A gift company needs a hand-crank music box: a palm-sized box with a lid and a small handle on one side that plays a lullaby for as long as someone turns it. Its customers want a present that works at once, needs no winding or batteries, and lets them lift the lid and watch the tune being played. One hand holds the box or presses it on a table while the other turns the handle, at any speed and sometimes backwards.

It sells at a low price, so cost weighs heavily, but a sour note or a buzz brings it back to the shop. Retailers want their own pattern on the outside, in batches of a few hundred, without new tooling. It lives in dry rooms. About 200,000 are needed a year.

The tune is given: eight bars of three beats, 15 pitches from C5 (523 Hz) to C7 (2,093 Hz), up to three at once, some repeated after two beats.

| Need | Target or limit |
|---|---|
| Case, lid shut, without handle | at most 75 × 60 × 50 mm |
| Handle beyond the side of the case | at most 30 mm |
| Mass | at most 100 g |
| One pass of the tune, at two handle turns a second | 12 to 20 s |
| Pitch of each note | within 30 cents |
| Time for a note to die away undisturbed, at that speed | at least 2.5 s |
| Force to turn the handle | at most 2 N |
| Turned backwards with 2 N | no damage |
| Handle pressed down with 15 N, or inward with 30 N | no lasting bend |
| Turning handle above the table | at least 8 mm |
| Lid | stays open by itself |

**Design reasoning**

**How many turns for one tune**

At two turns a second, 12 to 20 s means 24 to 40 handle turns for each pass of the tune. I use a pinned drum that plucks a steel comb, with one drum turn to a pass. A crank straight on the drum would have to creep round once in 16 s, and no hand does that evenly. A single spur pair at 32:1, with a 10-tooth pinion of module 0.4, needs a 320-tooth wheel 128 mm across, wider than the box may be. Two spur stages would fit, but they add wheels and shafts, and a half-lifted tooth could push the drum back when the hand lets go.

A single-start worm does it in one step. Its wheel has 32 teeth and a 12.8 mm pitch circle, about the size of the drum, and the tune lasts 32 / 2 = 16 s. The worm's lead angle is 4.4 degrees, so ordinary friction holds the drum. Its poor efficiency costs little, as the loads below show.

**Eighteen teeth for fifteen pitches**

There are 24 beats to a turn, so a beat lasts 0.67 s. G5, B5 and G6 return after two or three beats. On one tooth, the next pin would cut the last note off after less than 2 s. I give each of these pitches two teeth, which makes 18, and then no tooth is plucked again in less than five beats.

The tracks are 1 mm apart, with 0.6 mm teeth and 0.4 mm slits. A slanted root line makes the teeth 18.1 mm long at C5 and 11.9 mm at C7. A plain C5 tooth of that length would have to be about 0.2 mm thick, a fifth as stiff as one of 0.35 mm, and faint. So the six lowest teeth keep a weight behind their tips and stay thicker.

The comb is C45 steel: blanked, milled underneath, slit, hardened, then each tooth ground to pitch, between 0.267 and 0.380 mm. The pins reach 0.18 mm past the tips and lift them about 0.55 mm. The C7 root then sees 3 × 210,000 × 0.357 × 0.55 / (2 × 11.9²) = 440 MPa. C45 at 50 HRC yields only near 1,400 MPa, but the stress reverses as the tooth rings, so its fatigue life is to be tested.

**Thirty-nine pins at a low price**

A solid drum with 39 pins pressed in one by one is too much work for a cheap gift. A moulded drum needs slides for pins that point every way. I lance the pins in flat 0.35 mm DC01 strip and wrap it into a tube 13 mm across and 21 mm long. The pins lean back, so a tooth drops clear in one step. The seam lies in the pause of the tune.

Two acetal caps close the tube. Each grips the sheet between a rim and a spigot, so the seam cannot open. One cap is moulded round a bought 2 × 12 mm steel pin, the rear axle. The other has a conical centre that runs on an M4 cone-point screw, and turning that screw sets the pins on their teeth.

**Someone will crank backwards**

With 2 N on a 9.5 mm throw, the crank gets 19 N mm. Times 32, at an efficiency of perhaps 0.3, that is about 180 N mm at the drum, or 26 N on one thin tooth: it would break. So the wheel turns loose on the axle and drives its cap through six ramped dogs, held together by a 1.6 N coil spring. Backwards it should click over at about 2 N mm, an estimate. That puts 2 / 7 = 0.3 N on a tooth, and the thinnest, A5, sees 0.3 × 15.9 / 0.0071 = 670 MPa, about half the hardened comb's yield strength. The dogs need 0.4 mm of lift and have 1 mm. The same spring keeps the drum on its cone and takes up wear.

**The handle and its bearings**

The crank is 2.5 mm C45 wire, nickel plated. Pressed down with 15 N at the middle of the knob, 25.7 mm outside its outer bearing, it sees 15 × 25.7 / 1.53 = 250 MPa. A 2 mm wire would see twice that, too much for steel soft enough to bend and head. The shaft lies 22.5 mm above the table, and the knob, 5.8 mm across, passes 10.1 mm above it.

The case wall would be a poor bearing, so the hole there is only a clearance, 7.5 mm across, and the knob passes through it at assembly. The shaft runs in two open cradles on the frame, closed by stamped steel plates. An end post takes the inward push and a DIN 6799 clip stops the crank from being pulled out. The brass worm is turned separately and pressed on a knurl. A loose hollow brass knob keeps the fingers from rubbing on the turning wire.

**One frame to hold the distances**

Comb, drum and crank must sit within tenths of a millimetre of one another. Bent sheet would need several joined brackets, and a plastic frame would creep under the comb screws. I die-cast it in zinc, with comb seat, fence, posts, cradles and screw holes straight from the die. That asks for 1 to 2 degrees of draft and a cored seat. Only the two drum bearings are machined. Three M2 thread-rolling screws clamp it to the floor, which acts as the sounding board.

**A case that changes its pattern**

A moulded case would need a separate printing step for each retailer's pattern. Plywood, 3.5 mm thick, is cut by laser, and the same machine can burn the pattern. Glued fingers and tabs need only through cuts; the floor is also countersunk. Instead of metal hinges, the lid has two short tabs that turn in round holes in raised ears on the side walls. The 52 × 40.4 mm frame sets the inside at 57 × 44 mm and the outside at 64 × 51 mm.

**Putting it together**

Caps go on the shell, wheel and spring on the axle, and the drum into the frame. The comb is laid against its fence with its screws snug. The pivot screw goes in until a 0.5 mm feeler just drags between the idle cap and the top tooth. The finished crank is laid in from above and its plates are staked down. The fitter slides the comb to set the overlap, tightens it, plays the tune, tries the clutch and locks the pivot screw with adhesive. The movement is screwed to the floor, the right wall is threaded over the crank, the front and rear walls are glued on, and the left wall traps the lid.

**Check against the brief**

- Case size: met, 64 × 51 × 42 mm over the ears.
- Handle beyond the side: met, 24.6 mm with all play taken outward. It also sweeps about 0.5 mm behind the rear wall.
- Mass: met, 86 g.
- Length of the tune: met, 16 s.
- Pitch: to be tested. The cut thicknesses alone may miss 30 cents. Each tooth is therefore plucked and ground until it is within 10 cents.
- Dying away: met. Five beats are 3.3 s, less 0.2 s while the next pin lifts the tooth, so 3.1 s.
- Buzz: to be tested. The comb has no dampers, so a tooth still ringing may buzz as the next pin touches it; any that does needs one.
- Turning force: met by estimate. The heaviest chord takes about 0.6 N at the comb, or 4 N mm at the drum, which is under 0.1 N at the knob. Bearing friction is to be tested.
- Turned backwards: met by estimate; the clutch torque is to be tested.
- Handle loads: met. Normalised C45 yields at about 340 MPa. The wire sees 250 MPa under 15 N, or about 300 MPa if the push is at the knob's end. Under 30 N inward, it sees 30 × 9.5 / 1.53 = 190 MPa, about 280 MPa inside the bend, and the end post about 50 MPa, where die-cast zinc takes about 200 MPa.
- Height above the table: met, about 10 mm with play, but a thick finger under the knob may brush the table.
- Lid: met. It leans on the rear wall at 139 degrees.
- Cost: not shown. The pieces and the handwork have yet to be priced.

I accept some weak spots. A push of more than 1.6 N along the drum shifts it until the spring returns it. The bass notes are quieter than the treble. No pegs place the movement on the floor and the fingers have no lead-in, so assembly stays handwork.

design.py (build123d, millimetres) builds the pieces and their assembly, and ends with product, the parts list, where each made piece names the folder of its shop programs. Its other words: bodies: what moves as one, the first standing still; joins: how the copies of a body hold; joints: a tree, each at 0 in the pose drawn; holds_by: the pair that keeps a setting, or hand, or load; stops: copies that meet at the end of a range; couples: gears, screws, belts and cables; followers: pushed along until they touch; plucks: bent aside at the tip; springs: their two ends; order: each copy with the way it comes from, and how far; show: about six seconds of the product at work; teeth: the notes of a comb; set: formed after fitting; along: threaded on before the wire is fixed; pushed: stays until it is moved on; yearly: how many are made in a year; spec: the ratings, loads, sizes and flows of such a product.

FILE: design.py
"""Hand-crank music box: a finger-jointed plywood case round an 18-note movement."""
from math import acos, atan, ceil, cos, degrees, hypot, pi, radians, sin, sqrt, tan

from build123d import *


# Case
LENGTH, DEPTH, HEIGHT, PLY = 64, 51, 38, 3.5
FINGER, FINGERS, TABS, GLUE_GAP = 4.1, 4, 4, 0.1
LONG_TAB, LONG_TAB_PITCH = 9, 13.2
SIDE_TAB, SIDE_TAB_PITCH = 4, 11.1
EAR_R, EAR_Z = 5, 37
HINGE_Y, HINGE_Z, HINGE_HOLE, HINGE_TAB = 17.3, HEIGHT - PLY / 2, 5, 3
LID_TAIL, LID_GAP = 3.8, 0.3
LID_OPEN = 180 - 2 * degrees(atan(PLY / 2 / (DEPTH / 2 - PLY - HINGE_Y)))  # it leans on the rear wall
CRANK_Y, CRANK_Z, CRANK_HOLE = 13.5, 22.5, 7.5

# Crank and knob
WIRE, THROW, BEND_R, ARM_X, CRANK_ANGLE = 2.5, 9.5, 3, 38, 31
KNOB_X, KNOB_D, KNOB_L, KNOB_PLAY, KNOB_ROUND = 48, 5.8, 8.2, 0.2, 0.2
RECESS_D, RECESS_L = 4.8, 2.2
HEAD_D, HEAD_L = 3.4, 0.8
PINCH_W, PINCH_T, PINCH_L = 3.3, 1.7, 1.2
WIRE_CHAMFER = 0.3  # leads the shaft into the worm
KNURL_D, KNURL_L = 2.6, 4  # a straight knurl bites into the worm's bore; drawn as a band at its crests
CLIP_D, CLIP_T, GROOVE_D, GROOVE_W = 4.5, 0.5, 1.9, 0.55  # DIN 6799 1.9

# Single-start, right-hand worm and its wheel; it locks itself, so the comb cannot turn the drum back
MODULE, WHEEL_TEETH, PRESSURE_ANGLE, BACKLASH = 0.4, 32, 20, 0.18
DEDENDUM, ROOT_FILLET, LEAD = 1.35 * MODULE, 0.3 * MODULE, pi * MODULE
WHEEL_R, WHEEL_W, WHEEL_BORE, HUB_D, HUB_L = MODULE * WHEEL_TEETH / 2, 3.6, 2.15, 4, 0.15
WORM_D, WORM_L, WORM_BORE = 6, 6, 2.52
WORM_R = WORM_D / 2 - MODULE
WORM_ROOT, WORM_CHAMFER = WORM_R - DEDENDUM, 2 * MODULE
GAP_FLOOR = LEAD / 2 + BACKLASH - 2 * DEDENDUM * tan(radians(PRESSURE_ANGLE))

# One-way clutch: the wheel drives the drum by ramped dogs, and clicks over them when it is turned back
DOGS, DOG_R, DOG_W, DOG_L, DOG_H, CLUTCH_GAP = 6, 2.3, 1.2, 2.2, 0.45, 0.5
CLUTCH_PLAY, DOG_PLAY = 0.03, 0.01  # it is drawn open by these plays, which spring and crank take up
WHEEL_LIFT = 1  # the dogs need 0.4, so they still clear with the drum set a good half track too deep
SPRING_WIRE, SPRING_D, SPRING_COILS, SPRING_FREE = 0.35, 5.4, 2.5, 7  # its 1.6 N shuts the clutch and keeps the drum on the pivot's cone

# Drum
DRUM_X, DRUM_Y, DRUM_Z = 11, -1.2, CRANK_Z - WORM_R - WHEEL_R
DRUM_R, DRUM_L, SHELL_T, SEAM = 6.5, 21, 0.35, 0.2
PIN_W, PIN_L, PIN_RISE = 0.55, 0.75, 60  # lanced, not extruded; they lean back, so a tooth drops clear of their ends
ROW_R = DRUM_R - 0.02  # the metal under each row of pins stays flat
PIN_R = ROW_R + PIN_L * sin(radians(PIN_RISE)) - SHELL_T / 2 * (1 - cos(radians(PIN_RISE)))
KEY_W, KEY_PLAY = 2, 0.2
FLANGE_D, CAP_WALL, RIM_L, SPIGOT_L, GRIP, LEAD_IN = 14.8, 1.2, 1.2, 3, 0.05, 0.3
RIM_R, RIM_LEAD_ANGLE = DRUM_R - GRIP / 2, 30
SPIGOT_R = RIM_R - SHELL_T - 0.01  # the groove is as wide as the plated sheet: the spigot enters freely, and the rim closes the shell on it
AXLE_D, AXLE_L, AXLE_SEAT, AXLE_PLAY = 2, 12, 4.6, 0.03  # ISO 2338 2x12, moulded into the wheel cap
CENTRE_D, MOUTH_D = 3.4, 3.1  # the mouth round the axle clears what is left of the wheel's gate

# The tune, a lullaby in eight bars of three: each tooth's semitones above C5, its thickness when in tune, and its beats
BEATS, C5_HZ = 24, 523.25
TUNE = [(0, 0.348, [18]), (2, 0.361, [9, 15, 20]), (4, 0.372, [3]), (6, 0.38, [10]), (7, 0.365, [4, 12, 21]),
        (7, 0.325, [0, 6, 16]), (9, 0.267, [11, 19]), (11, 0.287, [0, 6, 16]), (11, 0.273, [4, 13, 21]), (12, 0.275, [10, 20]),
        (14, 0.294, [1, 7, 12]), (16, 0.314, [11, 19]), (18, 0.335, [9, 20]), (19, 0.337, [5, 13, 21]), (19, 0.318, [8, 17]),
        (21, 0.337, [3, 18]), (23, 0.358, [2, 15]), (24, 0.357, [14])]  # a tooth has five beats or more to die away, and no damper
PAUSE = 1.5  # beats from the seam to the first note

# Comb
TRACK, SLIT, TOOTH_L, ROOT_SLANT, ROOT_R = 1, 0.4, 15, 20, 0.5
COMB_L, COMB_W, COMB_T, RELIEF = 27.5, len(TUNE) * TRACK - SLIT, 1.5, 1.05
WEIGHTED, WEIGHT_LONG, WEIGHT_SHORT, TIP_L = 6, 5, 0.8, 1  # the bass teeth keep a weight behind their tips
RUN_OUT = 1.2  # the tuning cuts end this far inside the thick heel, so they leave no notch at the roots
HEEL_R, HEEL_REAR = 0.8, COMB_W / 2 + 1.2
HEEL_FRONT = -COMB_W / 2 - 4  # a lug to hold while the teeth are slit
COMB_HOLE, SCREW_BACK, SCREW_Y = 3.4, 5.6, 6  # the comb slides along its fence, within the holes' play, to set the overlap
OVERLAP, TIP_RISE = 0.18, 2  # how far the pins reach past the tips, and the tips' height over the drum's axis: they lift 0.5
TRACKS = [((len(TUNE) - 1) / 2 - i) * TRACK for i in range(len(TUNE))]
COMB_X = DRUM_X - sqrt((PIN_R - OVERLAP) ** 2 - TIP_RISE ** 2)
COMB_Z = DRUM_Z + TIP_RISE - RELIEF

# Frame
BASE_X, BASE_Y, BASE_L, BASE_W, BASE_T, BASE_R, DRAFT, FILLET = 2, -1, 52, 40.4, 1.8, 3, 1, 0.4
WINDOW_X, WINDOW_Y, WINDOW_L, WINDOW_W = 7, -3.2, 25.6, 23
POST_R, POST_RISE, SHAFT_FLOAT = 1, 3.2, 0.15
STOP_X, STOP_T, STOP_W = -7.5, 3.4, 6
INNER_X, OUTER_X, CRADLE_T, CRADLE_W, CRADLE_D = 0.5, 24.5, 4.4, 8.6, WIRE + 0.1
CRADLE_TOP = CRANK_Z + CRADLE_D / 2
PLATE_L, PLATE_W, PLATE_T, PLATE_HOLE = 8.8, 3.6, 0.6, 1.3
STUD_D, STUD_PITCH, STUD_HEAD_D, STUD_HEAD_H = 1.2, 5.2, 1.9, 0.5
REAR_POST_T, FRONT_POST_T, DRUM_POST_W, FRONT_POST_Y = 2.8, 4.6, 8, -18
SEAT_W, SEAT_FRONT, SEAT_WALL, SEAT_DECK, SEAT_CORE, PILOT_L = 9.6, -9.4, 1.4, 6, 5.6, 5.2
FENCE_L, FENCE_T, FENCE_H = 5.5, 1.2, 1
MOUNTS, BOSS_D, BOSS_H = [(-18, -16), (-18, 14.5), (23, -2)], 5, 5
FLOOR_HOLE, SINK_D, SUNK = 2.4, 4.2, 0.2

# Screws; those of comb and floor roll their threads in cored holes
COMB_SCREW, COMB_SCREW_L, COMB_PILOT, PAN_D, PAN_H = 3, 6, 2.8, 5.6, 2.4  # DIN 7500 C M3x6
FLOOR_SCREW, FLOOR_SCREW_L, FLOOR_PILOT, PILOT_MOUTH, FLAT_D = 2, 8, 1.9, 2.3, 3.8  # DIN 7500 M M2x8
PIVOT_D, PIVOT_L, PIVOT_TIP, PIVOT_KEY = 4, 8, 1, 2  # ISO 4027 M4x8

# Places along the crank, from the middle of the worm, and along the drum, from its middle
POST_TAPER = (CRANK_Z - PLY - WIRE / 2) * tan(radians(DRAFT))
SHAFT_END = STOP_X + STOP_T / 2 - POST_TAPER + SHAFT_FLOAT - DRUM_X
CLIP_AT = INNER_X - CRADLE_T / 2 + POST_TAPER - SHAFT_FLOAT - CLIP_T - DRUM_X
ARM_AT, KNOB_AT = ARM_X - DRUM_X, KNOB_X - DRUM_X
HEAD_AT = KNOB_AT + KNOB_L - RECESS_L + KNOB_PLAY
CAP_AT = DRUM_L / 2 + CAP_WALL
WHEEL_AT = CAP_AT + CLUTCH_GAP + CLUTCH_PLAY
SPRING_AT, SPRING_L = WHEEL_AT + CAP_WALL, WHEEL_W - CAP_WALL + HUB_L + WHEEL_LIFT
REAR_POST_Y = DRUM_Y + SPRING_AT + SPRING_L + REAR_POST_T / 2 - (DRUM_Z - PLY - SPRING_D / 2) * tan(radians(DRAFT))
PIVOT_END = -CAP_AT + (CENTRE_D - PIVOT_TIP) / 2 - PIVOT_L

STANDING = (Align.CENTER, Align.CENTER, Align.MIN)
HANGING = (Align.CENTER, Align.CENTER, Align.MAX)
ON_EDGE = (Align.CENTER, Align.MIN)


def root_x(y):
    """Where the comb's slanted root line crosses the track at y; the tips lie at x = 0."""
    return -TOOTH_L - y * tan(radians(ROOT_SLANT))


HEEL = [(root_x(HEEL_REAR), HEEL_REAR), (-COMB_L, HEEL_REAR), (-COMB_L, HEEL_FRONT), (root_x(HEEL_FRONT), HEEL_FRONT)]
COMB_SCREWS = [(root_x(y) - SCREW_BACK, y) for y in (-SCREW_Y, SCREW_Y)]
WEIGHT_END = COMB_W / 2 - WEIGHTED * TRACK + SLIT
WEIGHTS = [(-TIP_L, COMB_W / 2), (-TIP_L - WEIGHT_LONG, COMB_W / 2), (-TIP_L - WEIGHT_SHORT, WEIGHT_END), (-TIP_L, WEIGHT_END)]
TEETH = [(y, C5_HZ * 2 ** (semitones / 12), thickness) for y, (semitones, thickness, _) in zip(TRACKS, TUNE)]
STUDS = [(x, CRANK_Y + side * STUD_PITCH / 2) for x in (INNER_X, OUTER_X) for side in (-1, 1)]


def make_floor():
    with BuildPart() as floor:
        with BuildSketch():
            Rectangle(LENGTH - 2 * PLY, DEPTH - 2 * PLY)
            with GridLocations(LONG_TAB_PITCH, 0, TABS, 1):
                Rectangle(LONG_TAB - 2 * GLUE_GAP, DEPTH)
            with GridLocations(0, SIDE_TAB_PITCH, 1, TABS):
                Rectangle(LENGTH, SIDE_TAB - 2 * GLUE_GAP)
        extrude(amount=PLY)
        with Locations(Plane.XY.reverse()), Locations([(x, -y) for x, y in MOUNTS]):
            CounterSinkHole(FLOOR_HOLE / 2, SINK_D / 2, counter_sink_angle=90)
    return floor.part


def long_wall(height):
    with BuildPart() as wall:
        with BuildSketch():
            Rectangle(LENGTH - 2 * PLY, height, align=ON_EDGE)
            with Locations([(0, (2 * i + 1) * FINGER + GLUE_GAP) for i in range(FINGERS)]):
                Rectangle(LENGTH, FINGER - 2 * GLUE_GAP, align=ON_EDGE)
            with GridLocations(LONG_TAB_PITCH, 0, TABS, 1):
                Rectangle(LONG_TAB, PLY, align=ON_EDGE, mode=Mode.SUBTRACT)
        extrude(amount=PLY)
    return wall.part


def make_front_wall():
    return long_wall(HEIGHT - PLY)


def make_rear_wall():
    return long_wall(HEIGHT)  # floor notches as in the front wall


def make_left_wall():
    # As the right wall, but with no crank hole
    with BuildPart() as wall:
        with BuildSketch():
            Rectangle(DEPTH, HEIGHT, align=ON_EDGE)
            with Locations((HINGE_Y, EAR_Z)):
                Circle(EAR_R)
            with Locations((0, FINGERS * FINGER)), GridLocations(DEPTH - PLY, 2 * FINGER, 2, FINGERS):
                Rectangle(PLY, FINGER, align=ON_EDGE, mode=Mode.SUBTRACT)
            with GridLocations(SIDE_TAB_PITCH, 0, TABS, 1):
                Rectangle(SIDE_TAB, PLY, align=ON_EDGE, mode=Mode.SUBTRACT)
        extrude(amount=PLY)
        with Locations((HINGE_Y, HINGE_Z)):
            Hole(HINGE_HOLE / 2)
    return wall.part


def make_right_wall():
    with BuildPart() as wall:
        add(make_left_wall())
        with Locations((CRANK_Y, CRANK_Z)):
            Hole(CRANK_HOLE / 2)
    return wall.part


def make_lid():
    with BuildPart() as lid:
        with BuildSketch():
            with Locations((0, -DEPTH / 2 - HINGE_Y)):
                Rectangle(LENGTH - 2 * (PLY + LID_GAP), DEPTH / 2 + HINGE_Y + LID_TAIL, align=ON_EDGE)
            Rectangle(LENGTH, HINGE_TAB)
        extrude(amount=PLY)
    return lid.part


def floor_pilots():
    """The floor screws' holes, cored from below: widest where the screws enter, and with a lead-in there."""
    with BuildPart() as pilots:
        with BuildSketch(), Locations(MOUNTS):
            Circle(FLOOR_PILOT / 2)
        extrude(amount=BOSS_H, taper=DRAFT)
        with BuildSketch(), Locations(MOUNTS):
            Circle(PILOT_MOUTH / 2)
        extrude(amount=LEAD_IN, taper=45)
    return pilots.part


def frame_casting():
    """The frame as it leaves the die; z = 0 lies on the floor."""
    drum_h, cradle_h, seat_h = DRUM_Z - PLY, CRADLE_TOP - PLY, COMB_Z - PLY
    rear = HEEL_REAR + FENCE_T + FILLET
    with BuildSketch() as seat:  # it backs the whole root line
        with Locations((COMB_X, DRUM_Y)):
            Polygon((root_x(rear), rear), (-COMB_L, rear), (root_x(SEAT_FRONT) - SEAT_W, SEAT_FRONT), (root_x(SEAT_FRONT), SEAT_FRONT), align=None)
        hollow = offset(amount=-SEAT_WALL, mode=Mode.PRIVATE)
        fillet(seat.vertices(), POST_R)
    with BuildPart() as frame:
        with BuildSketch(), Locations((BASE_X, BASE_Y)):
            RectangleRounded(BASE_L, BASE_W, BASE_R)
        extrude(amount=BASE_T, taper=2 * DRAFT)
        with BuildSketch(), Locations(MOUNTS):
            Circle(BOSS_D / 2)
        extrude(amount=BOSS_H, taper=2 * DRAFT)
        with BuildSketch():  # the crank's end stop and the posts of its two cradles
            for x, thickness, width in (STOP_X, STOP_T, STOP_W), (INNER_X, CRADLE_T, CRADLE_W), (OUTER_X, CRADLE_T, CRADLE_W):
                with Locations((x, CRANK_Y)):
                    RectangleRounded(thickness, width, POST_R)
        extrude(amount=cradle_h, taper=DRAFT)
        with BuildSketch(), Locations((DRUM_X, REAR_POST_Y)):  # the axle's bearing
            RectangleRounded(DRUM_POST_W, REAR_POST_T, POST_R)
        extrude(amount=drum_h + POST_RISE, taper=DRAFT)
        with BuildSketch(), Locations((DRUM_X, FRONT_POST_Y)):  # holds the pivot screw
            RectangleRounded(DRUM_POST_W, FRONT_POST_T, POST_R)
        extrude(amount=drum_h + DRUM_POST_W / 2, taper=DRAFT)
        extrude(seat.sketch, amount=seat_h, taper=DRAFT)
        deck = frame.faces().filter_by(Plane.XY).sort_by(Axis.Z)[1]
        fillet([e for w in deck.inner_wires() for e in w.edges()], FILLET)
        with BuildSketch(Plane.XY.offset(BASE_T)), Locations((WINDOW_X, WINDOW_Y)):
            RectangleRounded(WINDOW_L, WINDOW_W, BASE_R)
        extrude(amount=-BASE_T, taper=2 * DRAFT, mode=Mode.SUBTRACT)
        with BuildSketch() as core:  # the seat is cored from below
            add(hollow)
            fillet(core.vertices(), POST_R)
        extrude(amount=seat_h - SEAT_DECK, taper=2 * DRAFT, mode=Mode.SUBTRACT)
        fillet(frame.edges(Select.LAST).group_by(Axis.Z)[-1], FILLET)
        with BuildSketch(Plane.XY.offset(seat_h)), Locations((COMB_X + root_x(0) - SEAT_W / 2, DRUM_Y)):  # and from above, between its screws
            RectangleRounded(SEAT_CORE, SEAT_CORE, POST_R, rotation=ROOT_SLANT)
        extrude(amount=SEAT_WALL - SEAT_DECK, taper=2 * DRAFT, mode=Mode.SUBTRACT)
        fillet(frame.edges(Select.LAST).group_by(Axis.Z)[0], FILLET)
        with Locations((COMB_X - COMB_L + 2 * POST_R, DRUM_Y + HEEL_REAR, seat_h)):  # the fence squares the comb and puts it on the tracks
            Box(FENCE_L, FENCE_T, FENCE_H, align=Align.MIN)
        with BuildSketch(Plane.XY.offset(seat_h)), Locations([(COMB_X + x, DRUM_Y + y) for x, y in COMB_SCREWS]):
            Circle(COMB_PILOT / 2)
        extrude(amount=-PILOT_L, taper=DRAFT, mode=Mode.SUBTRACT)
        add(floor_pilots(), mode=Mode.SUBTRACT)
        with BuildSketch(Plane.YZ.offset(INNER_X - CRADLE_T / 2)), Locations((CRANK_Y, cradle_h)):
            SlotCenterToCenter(CRADLE_D, CRADLE_D, rotation=90)
        extrude(amount=OUTER_X - INNER_X + CRADLE_T, mode=Mode.SUBTRACT)
        with Locations([(x, y, cradle_h) for x, y in STUDS]):
            Cylinder(STUD_D / 2, PLATE_T + STUD_HEAD_H * (STUD_HEAD_D / STUD_D) ** 2, align=STANDING)
    return frame.part


def frame_drilled():
    with BuildPart() as frame:
        add(frame_casting())
        for y, thickness, hole in (REAR_POST_Y, REAR_POST_T, AXLE_D + AXLE_PLAY), (FRONT_POST_Y, FRONT_POST_T, PIVOT_D):
            with Locations(Plane((DRUM_X, y, DRUM_Z - PLY), z_dir=(0, 1, 0))):
                Cylinder(hole / 2, thickness, mode=Mode.SUBTRACT)
    return frame.part


def make_frame():
    with BuildPart() as frame:
        add(frame_drilled())
        with Locations([(x, y, CRADLE_TOP - PLY + PLATE_T) for x, y in STUDS]):  # staked over the bearing plates
            Cylinder(STUD_D, 2 * STUD_D, align=STANDING, mode=Mode.SUBTRACT)
            Cylinder(STUD_HEAD_D / 2, STUD_HEAD_H, align=STANDING)
    return frame.part


def make_bearing_plate():
    with BuildPart() as plate:
        with BuildSketch():
            RectangleRounded(PLATE_L, PLATE_W, POST_R)
        extrude(amount=PLATE_T)
        with GridLocations(STUD_PITCH, 0, 2, 1):
            Hole(PLATE_HOLE / 2)
    return plate.part


def make_comb():
    with BuildPart() as relief:  # taken from the underside, from the root line on, round the weights
        with BuildSketch():
            with Locations(Location((root_x(0), 0), ROOT_SLANT)):
                Rectangle(COMB_L, 2 * COMB_L, align=(Align.MIN, Align.CENTER))
            Polygon(*WEIGHTS, align=None, mode=Mode.SUBTRACT)
        extrude(amount=RELIEF)
        fillet(relief.edges().group_by(Axis.Z)[-1], ROOT_R)
    with BuildPart() as comb:
        with BuildSketch() as blank:
            Polygon(*HEEL, align=None)
            fillet(blank.vertices(), HEEL_R)
            Rectangle(COMB_L, COMB_W, align=(Align.MAX, Align.CENTER))
        extrude(amount=COMB_T)
        with Locations(COMB_SCREWS):
            Hole(COMB_HOLE / 2)
        add(relief.part, mode=Mode.SUBTRACT)
        with BuildSketch():
            for y in TRACKS[1:]:
                with Locations((0, y + TRACK / 2)):
                    Rectangle(-root_x(y + TRACK / 2), SLIT, align=(Align.MAX, Align.CENTER))
        extrude(amount=COMB_T, mode=Mode.SUBTRACT)
        for y, _, thickness in TEETH:  # ground to pitch
            with Locations((root_x(y) - RUN_OUT, y, RELIEF + thickness)):
                Box(COMB_L, TRACK, COMB_T, align=(Align.MIN, Align.CENTER, Align.MIN), mode=Mode.SUBTRACT)
    return comb.part


def make_drum_shell():
    pins = [Rot(0, 0, -(beat + PAUSE) * 360 / BEATS) * Pos(ROW_R - SHELL_T / 2, PIN_L / 2, y)
            for y, (_, _, beats) in zip(TRACKS, TUNE) for beat in beats]
    with BuildPart() as shell:
        Cylinder(DRUM_R, DRUM_L)
        Hole(DRUM_R - SHELL_T)
        with Locations((DRUM_R, 0, 0)):
            Box(DRUM_R, SEAM, DRUM_L, mode=Mode.SUBTRACT)
        with Locations((DRUM_R, 0, DRUM_L / 2)):  # notch for the wheel cap's key
            Box(DRUM_R, KEY_W, RIM_L, align=HANGING, mode=Mode.SUBTRACT)
        with Locations(pins):  # each pin is a tab, turned up from its slot
            Box(2 * SHELL_T, PIN_L, PIN_W, align=(Align.CENTER, Align.MAX, Align.CENTER), mode=Mode.SUBTRACT)
            Box(SHELL_T, PIN_L, PIN_W, rotation=(0, 0, PIN_RISE), align=(Align.CENTER, Align.MAX, Align.CENTER))
    return shell.part


def plain_cap():
    """A flange on z = 0; below it a rim and a hollow spigot grip the shell between them, so that its seam cannot open."""
    with BuildPart() as cap:
        with Locations((0, 0, CAP_WALL)):
            Cylinder(FLANGE_D / 2, CAP_WALL + RIM_L, align=HANGING)
        Cylinder(RIM_R, RIM_L, align=HANGING, mode=Mode.SUBTRACT)
        with Locations((0, 0, -RIM_L)):  # the rim's mouth leads the shell in
            Cone(RIM_R + LEAD_IN * tan(radians(RIM_LEAD_ANGLE)), RIM_R, LEAD_IN, align=STANDING, mode=Mode.SUBTRACT)
        Cylinder(SPIGOT_R, SPIGOT_L, align=HANGING)
        chamfer(cap.edges().sort_by(Axis.Z)[0], LEAD_IN)
        with BuildSketch(Plane.XY.offset(-SPIGOT_L)):
            Circle(DRUM_R - SHELL_T - CAP_WALL)
        extrude(amount=SPIGOT_L, taper=2 * DRAFT, mode=Mode.SUBTRACT)
        fillet(cap.edges(Select.LAST).sort_by(Axis.Z)[-1], FILLET)
    return cap.part


def make_idle_cap():
    with BuildPart() as cap:
        add(plain_cap())
        Cone(CENTRE_D / 2 - FILLET, CENTRE_D / 2 - FILLET + CAP_WALL, CAP_WALL, align=HANGING)
        with Locations((0, 0, CAP_WALL)):  # 90 degree centre for the pivot screw
            Cone(PIVOT_TIP / 4, CENTRE_D / 2, CENTRE_D / 2 - PIVOT_TIP / 4, align=HANGING, mode=Mode.SUBTRACT)
    return cap.part


def dogs():
    """One half of the clutch, standing on z = 0: each dog has a square face and a ramp behind it."""
    with BuildPart() as dog:
        with BuildSketch(Plane.YZ.offset(DOG_R)):
            Polygon((DOG_PLAY / 2, 0), (DOG_L, 0), (DOG_PLAY / 2, DOG_H), align=None)
        extrude(amount=DOG_W)
    return [place * dog.part for place in PolarLocations(0, DOGS).local_locations]

def make_wheel_cap():
    with BuildPart() as cap:
        add(plain_cap())
        with Locations((DRUM_R - SHELL_T / 2, 0, 0)):  # key in the shell's notch
            Box(2 * SHELL_T, KEY_W - KEY_PLAY, RIM_L - KEY_PLAY, align=HANGING)
        with BuildSketch():  # a boss holds the axle
            Circle(AXLE_D / 2 + CAP_WALL)
        extrude(amount=-AXLE_SEAT, taper=2 * DRAFT)
        fillet(cap.edges(Select.LAST).sort_by(Axis.Z)[-1], FILLET)
        with Locations((0, 0, CAP_WALL)):
            CounterSinkHole(AXLE_D / 2, MOUTH_D / 2, CAP_WALL, counter_sink_angle=90)
        add(Pos(0, 0, CAP_WALL - AXLE_SEAT) * make_axle(), mode=Mode.SUBTRACT)
        add([Pos(0, 0, CAP_WALL) * dog for dog in dogs()])
    return cap.part


def flank(r, side):
    """The point at radius r on one involute flank of the wheel's tooth."""
    pitch = radians(PRESSURE_ANGLE)
    here = acos(min(1, WHEEL_R * cos(pitch) / r))
    half = pi / 2 / WHEEL_TEETH + tan(pitch) - pitch - tan(here) + here
    return r * cos(half), side * r * sin(half)


def make_worm_wheel():
    radii = WHEEL_R * cos(radians(PRESSURE_ANGLE)), WHEEL_R, WHEEL_R + MODULE
    with BuildSketch() as tooth:
        with BuildLine():
            left, right = [ThreePointArc([flank(r, side) for r in radii]) for side in (1, -1)]
            Line(left @ 1, right @ 1)
            Polyline(left @ 0, (MODULE, 0), right @ 0)
        make_face()
    with BuildPart() as wheel:
        with BuildSketch() as rim:
            Circle(WHEEL_R - DEDENDUM)
            with PolarLocations(0, WHEEL_TEETH):
                add(tooth.sketch)
            fillet(rim.vertices().group_by(lambda v: round(hypot(v.X, v.Y), 2))[0], ROOT_FILLET)
        extrude(amount=WHEEL_W)
        with BuildSketch(Plane.XY.offset(WHEEL_W)):  # the spring lies in this hollow, round the hub
            Circle(WHEEL_R - DEDENDUM - CAP_WALL)
        extrude(amount=CAP_WALL - WHEEL_W, taper=2 * DRAFT, mode=Mode.SUBTRACT)
        fillet(wheel.edges(Select.LAST).sort_by(Axis.Z)[0], FILLET)
        with Locations((0, 0, -CLUTCH_GAP)):
            Cylinder(HUB_D / 2, CLUTCH_GAP + WHEEL_W + HUB_L, align=STANDING)
        Hole(WHEEL_BORE / 2)
        add(dogs(), rotation=(180, 0, 0))
    return wheel.part


def make_spring():
    with BuildPart() as spring:
        Cylinder(SPRING_D / 2, SPRING_L, align=STANDING)
        Hole(SPRING_D / 2 - SPRING_WIRE)
    return spring.part


def make_axle():
    with BuildPart() as axle:
        Cylinder(AXLE_D / 2, AXLE_L, align=STANDING)
        chamfer(axle.edges().filter_by(GeomType.CIRCLE), AXLE_D / 10)
    return axle.part


def make_worm():
    depth, turns = 3 * MODULE, ceil(WORM_L / 2 / LEAD)
    mouth = GAP_FLOOR + 2 * depth * tan(radians(PRESSURE_ANGLE))
    with BuildPart() as turn:  # one turn of the gap between the threads
        with BuildLine():
            helix = Helix(LEAD, LEAD, WORM_R)
        with BuildSketch(Plane.XZ):
            Polygon((WORM_ROOT, GAP_FLOOR / 2), (WORM_ROOT, -GAP_FLOOR / 2),
                    (WORM_ROOT + depth, -mouth / 2), (WORM_ROOT + depth, mouth / 2), align=None)
        sweep(path=helix, is_frenet=True)
    with BuildPart() as worm:
        Cylinder(WORM_D / 2, WORM_L)
        chamfer(worm.edges().filter_by(GeomType.CIRCLE), WORM_CHAMFER)
        for k in range(-turns, turns):
            add(turn.part.moved(Pos(0, 0, k * LEAD)), mode=Mode.SUBTRACT)
        with Locations((0, 0, WORM_L / 2)):
            CounterSinkHole(WORM_BORE / 2, WIRE / 2 + WIRE_CHAMFER, counter_sink_angle=90)
    return worm.part


def crank_wire(end):
    """The bent wire with its knurl and clip groove: the shaft along z, the arm along x."""
    with BuildPart() as crank:
        with BuildLine() as path:
            FilletPolyline((0, 0, SHAFT_END), (0, 0, ARM_AT), (THROW, 0, ARM_AT), (THROW, 0, end), radius=BEND_R)
        with BuildSketch(Plane.XY.offset(SHAFT_END)):
            Circle(WIRE / 2)
        sweep(path=path.line)
        chamfer(crank.edges().sort_by(Axis.Z)[0], WIRE_CHAMFER)
        Cylinder(KNURL_D / 2, KNURL_L)
        with BuildSketch(Plane.XZ), Locations((GROOVE_D / 2, CLIP_AT + CLIP_T / 2)):
            Rectangle(WIRE, GROOVE_W, align=(Align.MIN, Align.CENTER))
        revolve(axis=Axis.Z, mode=Mode.SUBTRACT)
    return crank.part


def make_crank():
    with BuildPart() as crank:
        add(crank_wire(HEAD_AT))
        with Locations((THROW, 0, HEAD_AT)):  # spread over the knob
            Cylinder(HEAD_D / 2, HEAD_L, align=STANDING)
        fillet(crank.edges().sort_by(Axis.Z)[-1], HEAD_L / 2)
        pinch = Plane(origin=(THROW, 0, KNOB_AT - KNOB_PLAY), x_dir=(1, 0, 0))
        with Locations(pinch):  # pinched to two lugs behind the knob
            Cylinder(WIRE, PINCH_L, align=HANGING, mode=Mode.SUBTRACT)
        with BuildSketch(pinch):
            SlotOverall(PINCH_W, PINCH_T)
        extrude(amount=-PINCH_L)
    return crank.part


def make_knob():
    with BuildPart() as knob:
        Cylinder(KNOB_D / 2, KNOB_L, align=STANDING)
        fillet(knob.edges().filter_by(GeomType.CIRCLE), KNOB_ROUND)
        with Locations((0, 0, KNOB_L)):
            CounterBoreHole((WIRE + KNOB_PLAY) / 2, RECESS_D / 2, RECESS_L)
    return knob.part


def make_clip():
    with BuildPart() as clip:
        with BuildSketch():
            Circle(CLIP_D / 2)
            Circle(GROOVE_D / 2, mode=Mode.SUBTRACT)
            Rectangle(CLIP_D, 0.85 * GROOVE_D, align=(Align.MIN, Align.CENTER), mode=Mode.SUBTRACT)
        extrude(amount=CLIP_T)
    return clip.part


def cross_recess(size):
    with BuildPart() as recess:
        Box(size, size / 4, size / 2, align=HANGING)
        Box(size / 4, size, size / 2, align=HANGING)
    return recess.part


def make_comb_screw():
    with BuildPart() as screw:
        Cylinder(PAN_D / 2, PAN_H, align=STANDING)
        fillet(screw.edges().sort_by(Axis.Z)[-1], PAN_H / 2)
        Cylinder(COMB_SCREW / 2, COMB_SCREW_L, align=HANGING)
        add(Pos(0, 0, PAN_H) * cross_recess(COMB_SCREW), mode=Mode.SUBTRACT)
    return screw.part


def make_floor_screw():
    with BuildPart() as screw:
        Cone(FLOOR_SCREW / 2, FLAT_D / 2, (FLAT_D - FLOOR_SCREW) / 2, align=HANGING)
        Cylinder(FLOOR_SCREW / 2, FLOOR_SCREW_L, align=HANGING)
        add(cross_recess(0.9 * FLOOR_SCREW), mode=Mode.SUBTRACT)
    return screw.part


def make_pivot_screw():
    with BuildPart() as screw:
        Cylinder(PIVOT_D / 2, PIVOT_L, align=HANGING)
        chamfer(screw.edges().sort_by(Axis.Z)[0], (PIVOT_D - PIVOT_TIP) / 2)
        with BuildSketch():
            RegularPolygon(PIVOT_KEY / 2, 6, major_radius=False)
        extrude(amount=-PIVOT_KEY, mode=Mode.SUBTRACT)
    return screw.part


# The drum's x points at the comb, the worm's at the wheel, and the crank's along its arm
DRUM = Plane((DRUM_X, DRUM_Y, DRUM_Z), x_dir=(-1, 0, 0), z_dir=(0, 1, 0)).location
CRANK = Plane((DRUM_X, CRANK_Y, CRANK_Z), x_dir=(0, 1, 0), z_dir=(1, 0, 0)).location * Rot(0, 0, CRANK_ANGLE)
WORM = Plane(CRANK.position, x_dir=(0, 0, -1), z_dir=(1, 0, 0)).location
KNOB = CRANK * Pos(THROW, 0, KNOB_AT)
COMB = Pos(COMB_X, DRUM_Y, COMB_Z)

if __name__ == "__main__":
    floor_screw, comb_screw, plate = make_floor_screw(), make_comb_screw(), make_bearing_plate()
    assembly = Compound(children=[
        Location() * make_floor(),  # Floor-1
        Plane.XZ.offset(DEPTH / 2 - PLY).location * make_front_wall(),  # Front wall-1
        Plane.XZ.offset(-DEPTH / 2).location * make_rear_wall(),  # Rear wall-1
        Plane.YZ.offset(-LENGTH / 2).location * make_left_wall(),  # Left wall-1
        Plane.YZ.offset(LENGTH / 2 - PLY).location * make_right_wall(),  # Right wall-1
        Pos(0, HINGE_Y, HEIGHT - PLY) * make_lid(),  # Lid-1
        Pos(0, 0, PLY) * make_frame(),  # Frame-1
        *[Pos(x, y, SUNK) * Rot(180, 0, 0) * floor_screw for x, y in MOUNTS],  # Floor screw
        COMB * make_comb(),  # Comb-1
        *[COMB * Pos(x, y, COMB_T) * comb_screw for x, y in COMB_SCREWS],  # Comb screw
        DRUM * make_drum_shell(),  # Drum shell-1
        DRUM * Pos(0, 0, DRUM_L / 2) * make_wheel_cap(),  # Wheel cap-1
        DRUM * Rot(180, 0, 0) * Pos(0, 0, DRUM_L / 2) * make_idle_cap(),  # Idle cap-1
        DRUM * Pos(0, 0, CAP_AT - AXLE_SEAT) * make_axle(),  # Axle-1
        DRUM * Pos(0, 0, WHEEL_AT) * make_worm_wheel(),  # Worm wheel-1
        DRUM * Pos(0, 0, SPRING_AT) * make_spring(),  # Spring-1
        DRUM * Pos(0, 0, PIVOT_END) * Rot(180, 0, 0) * make_pivot_screw(),  # Pivot screw-1
        CRANK * make_crank(),  # Crank-1
        WORM * make_worm(),  # Worm-1
        CRANK * Pos(0, 0, CLIP_AT) * Rot(0, 0, -90 - CRANK_ANGLE) * make_clip(),  # Clip-1
        KNOB * make_knob(),  # Knob-1
        *[Pos(x, CRANK_Y, CRADLE_TOP) * Rot(0, 0, 90) * plate for x in (INNER_X, OUTER_X)],  # Bearing plate
    ])

PANELS = ["Floor", "Front wall", "Rear wall", "Left wall", "Right wall", "Lid"]
GLUED = [("Floor", wall) for wall in PANELS[1:5]] + [(a, b) for a in PANELS[1:3] for b in PANELS[3:5]]

product = {
    "name": "Hand-crank music box",
    "yearly": 200000,
    "pieces": {
        **{name: {"folder": name.lower().replace(" ", "_"), "material": "plywood", "finish": "plywood"} for name in PANELS},
        "Frame": {"folder": "frame", "material": "zinc", "finish": "zinc", "set": True},
        "Bearing plate": {"folder": "bearing_plate", "material": "steel DC01", "finish": "nickel"},
        "Comb": {"folder": "comb", "material": "steel C45", "finish": "steel"},
        "Drum shell": {"folder": "drum_shell", "material": "steel DC01", "finish": "nickel"},
        "Wheel cap": {"folder": "wheel_cap", "material": "acetal (POM)", "finish": "black plastic"},
        "Idle cap": {"folder": "idle_cap", "material": "acetal (POM)", "finish": "black plastic"},
        "Worm wheel": {"folder": "worm_wheel", "material": "acetal (POM)", "finish": "black plastic"},
        "Spring": {"folder": "spring", "material": "spring steel", "finish": "steel"},
        "Crank": {"folder": "crank", "material": "steel C45", "finish": "nickel", "set": True},
        "Worm": {"folder": "worm", "material": "brass C360", "finish": "brass"},
        "Knob": {"folder": "knob", "material": "brass C260", "finish": "nickel"},
        "Clip": {"bought": "DIN6799 1.9"},
        "Axle": {"bought": "ISO2338 2x12"},
        "Comb screw": {"bought": "thread-rolling pan head screw DIN 7500 C M3 x 6", "material": "steel", "finish": "zinc steel", "grams": 0.7,
                       "threads": [{"male": True, "d": COMB_SCREW, "pitch": -0.5, "from": [0, 0, 0], "to": [0, 0, -COMB_SCREW_L]}]},
        "Floor screw": {"bought": "thread-rolling countersunk screw DIN 7500 M M2 x 8", "material": "steel", "finish": "zinc steel", "grams": 0.2,
                        "threads": [{"male": True, "d": FLOOR_SCREW, "pitch": -0.4, "from": [0, 0, (FLOOR_SCREW - FLAT_D) / 2], "to": [0, 0, -FLOOR_SCREW_L]}]},
        "Pivot screw": {"bought": "cone point set screw ISO 4027 M4 x 8", "material": "steel", "finish": "zinc steel", "grams": 0.5,
                        "threads": [{"male": True, "d": PIVOT_D, "pitch": 0.7, "from": [0, 0, 0], "to": [0, 0, (PIVOT_D - PIVOT_TIP) / 2 - PIVOT_L]}]},
    },
    "bodies": {"case": ["Floor-1"], "lid": ["Lid-1"], "crank": ["Crank-1", "Worm-1", "Clip-1"], "knob": ["Knob-1"],
               "wheel": ["Worm wheel-1"], "drum": ["Drum shell-1", "Wheel cap-1", "Idle cap-1", "Axle-1"]},
    "joins": [[f"{a}-1", f"{b}-1", "glue"] for a, b in GLUED]
    + [["Wheel cap-1", "Drum shell-1", "press"], ["Idle cap-1", "Drum shell-1", "press"], ["Wheel cap-1", "Axle-1", "overmould"],
       ["Frame-1", "Bearing plate-1", "stake"], ["Frame-1", "Bearing plate-2", "stake"],
       ["Worm-1", "Crank-1", "press"], ["Clip-1", "Crank-1", "snap"],
       ["Pivot screw-1", "Frame-1", "glue"]],
    "joints": [
        {"name": "lid", "type": "hinge", "on": "case", "moves": "lid", "at": [0, HINGE_Y, HINGE_Z], "axis": [-1, 0, 0], "range": [0, LID_OPEN]},
        {"name": "crank", "type": "hinge", "on": "case", "moves": "crank", "at": CRANK.position, "axis": [-1, 0, 0], "holds_by": "hand"},
        {"name": "knob", "type": "hinge", "on": "crank", "moves": "knob", "at": KNOB.position, "axis": [1, 0, 0]},
        {"name": "wheel", "type": "turn-slide", "on": "case", "moves": "wheel", "at": DRUM.position, "axis": [0, 1, 0], "range": [-CLUTCH_PLAY, WHEEL_LIFT]},
        {"name": "drum", "type": "hinge", "on": "case", "moves": "drum", "at": DRUM.position, "axis": [0, 1, 0]},
    ],
    "stops": [{"joint": "lid", "at": 0, "between": ["Lid-1", "Front wall-1"]},
              {"joint": "lid", "at": LID_OPEN, "between": ["Lid-1", "Rear wall-1"]},
              {"joint": "wheel.slide", "at": WHEEL_LIFT, "between": ["Worm wheel-1", "Frame-1"]}],
    "couples": [{"follows": "wheel.turn", "drive": "crank", "ratio": 1 / WHEEL_TEETH, "between": ["Worm wheel-1", "Worm-1"]}],
    "followers": [{"joint": "drum", "between": ["Wheel cap-1", "Worm wheel-1"], "pushed": True}],
    "springs": [{"copy": "Spring-1", "from": ["wheel", [DRUM_X, DRUM_Y + SPRING_AT, DRUM_Z]], "to": ["case", [DRUM_X, DRUM_Y + SPRING_AT + SPRING_L, DRUM_Z]]}],
    "plucks": [["Comb-1", "Drum shell-1"]],
    "teeth": [{"note_hz": hz, "root": [COMB_X + root_x(y), DRUM_Y + y, COMB_Z + RELIEF + t / 2],
               "tip": [COMB_X, DRUM_Y + y, COMB_Z + RELIEF + t / 2]} for y, hz, t in TEETH],
    "order": [
        {"group": "drum", "steps": [{"put": ["Axle-1"]},
                                    {"put": ["Wheel cap-1"], "from": [0, -1, 0], "travel": 10},  # moulded round it
                                    {"put": ["Drum shell-1"], "from": [0, -1, 0], "travel": 10},
                                    {"put": ["Idle cap-1"], "from": [0, -1, 0], "travel": 10},
                                    {"put": ["Worm wheel-1"], "from": [0, 1, 0], "travel": 10},
                                    {"put": ["Spring-1"], "from": [0, 1, 0], "travel": 10}]},
        {"group": "handle", "steps": [{"put": ["Crank-1"]},
                                      {"put": ["Worm-1"], "from": [-1, 0, 0], "travel": 22},  # on the bench, the shaft gripped behind its knurl
                                      {"put": ["Clip-1"], "from": [0, 0, 1], "travel": 10},
                                      {"put": ["Knob-1"], "from": [1, 0, 0], "travel": 15}]},
        {"group": "movement", "steps": [
            {"put": ["Frame-1"]},
            {"put": ["@drum"], "path": [[0, -2.7, 0], [0, 0, 30]]},  # the jig holds it through the frame's window until the pivot is in
            {"put": ["Comb-1"], "path": [[-2, 0, 0], [0, 0, 20]]},
            {"put": ["Comb screw-1", "Comb screw-2"], "from": [0, 0, 1], "travel": 15},  # snug; tightened once the overlap is set
            # Run in until a 0.5 feeler just drags between the idle cap's rim and the top tooth: the pins then stand on their tracks
            {"put": ["Pivot screw-1"], "from": [0, -1, 0], "travel": 12},  # locked last, when the tune plays and the clutch clicks backwards
            {"put": ["@handle"], "from": [0, 0, 1], "travel": 20},  # the worm and the cradles are greased
            {"put": ["Bearing plate-1", "Bearing plate-2"], "from": [0, 0, 1], "travel": 5}]},
        {"put": ["Floor-1"]},
        {"put": ["@movement"], "from": [0, 0, 1], "travel": 30},
        {"put": ["Floor screw-1", "Floor screw-2", "Floor screw-3"], "from": [0, 0, -1], "travel": 12},
        {"put": ["Right wall-1"], "along": "Crank-1"},  # passed over the knob, then tilted round the two bends
        {"put": ["Front wall-1"], "from": [0, -1, 0], "travel": 10},
        {"put": ["Rear wall-1"], "from": [0, 1, 0], "travel": 10},
        {"put": ["Lid-1"], "path": [[-5, 0, 0], [0, 0, 15]]},
        {"put": ["Left wall-1"], "from": [-1, 0, 0], "travel": 10},
    ],
    "show": [{"move": {"lid": LID_OPEN}, "seconds": 1.2},
             {"move": {"crank": 3600, "knob": 3600}, "seconds": 4, "steady": True},
             {"move": {"lid": 0}, "seconds": 1}],
    "spec": {"grams": 86,
             "work": [{"drive": "crank", "by": "finger", "out": "drum", "travel": 360 / WHEEL_TEETH, "newtons": 20}],
             "loads": [{"joint": "crank", "newton_metres": 0.02},
                       {"on": "Knob-1", "newtons": 15, "way": [0, 0, -1]}, {"on": "Knob-1", "newtons": 30, "way": [-1, 0, 0]}]},
}
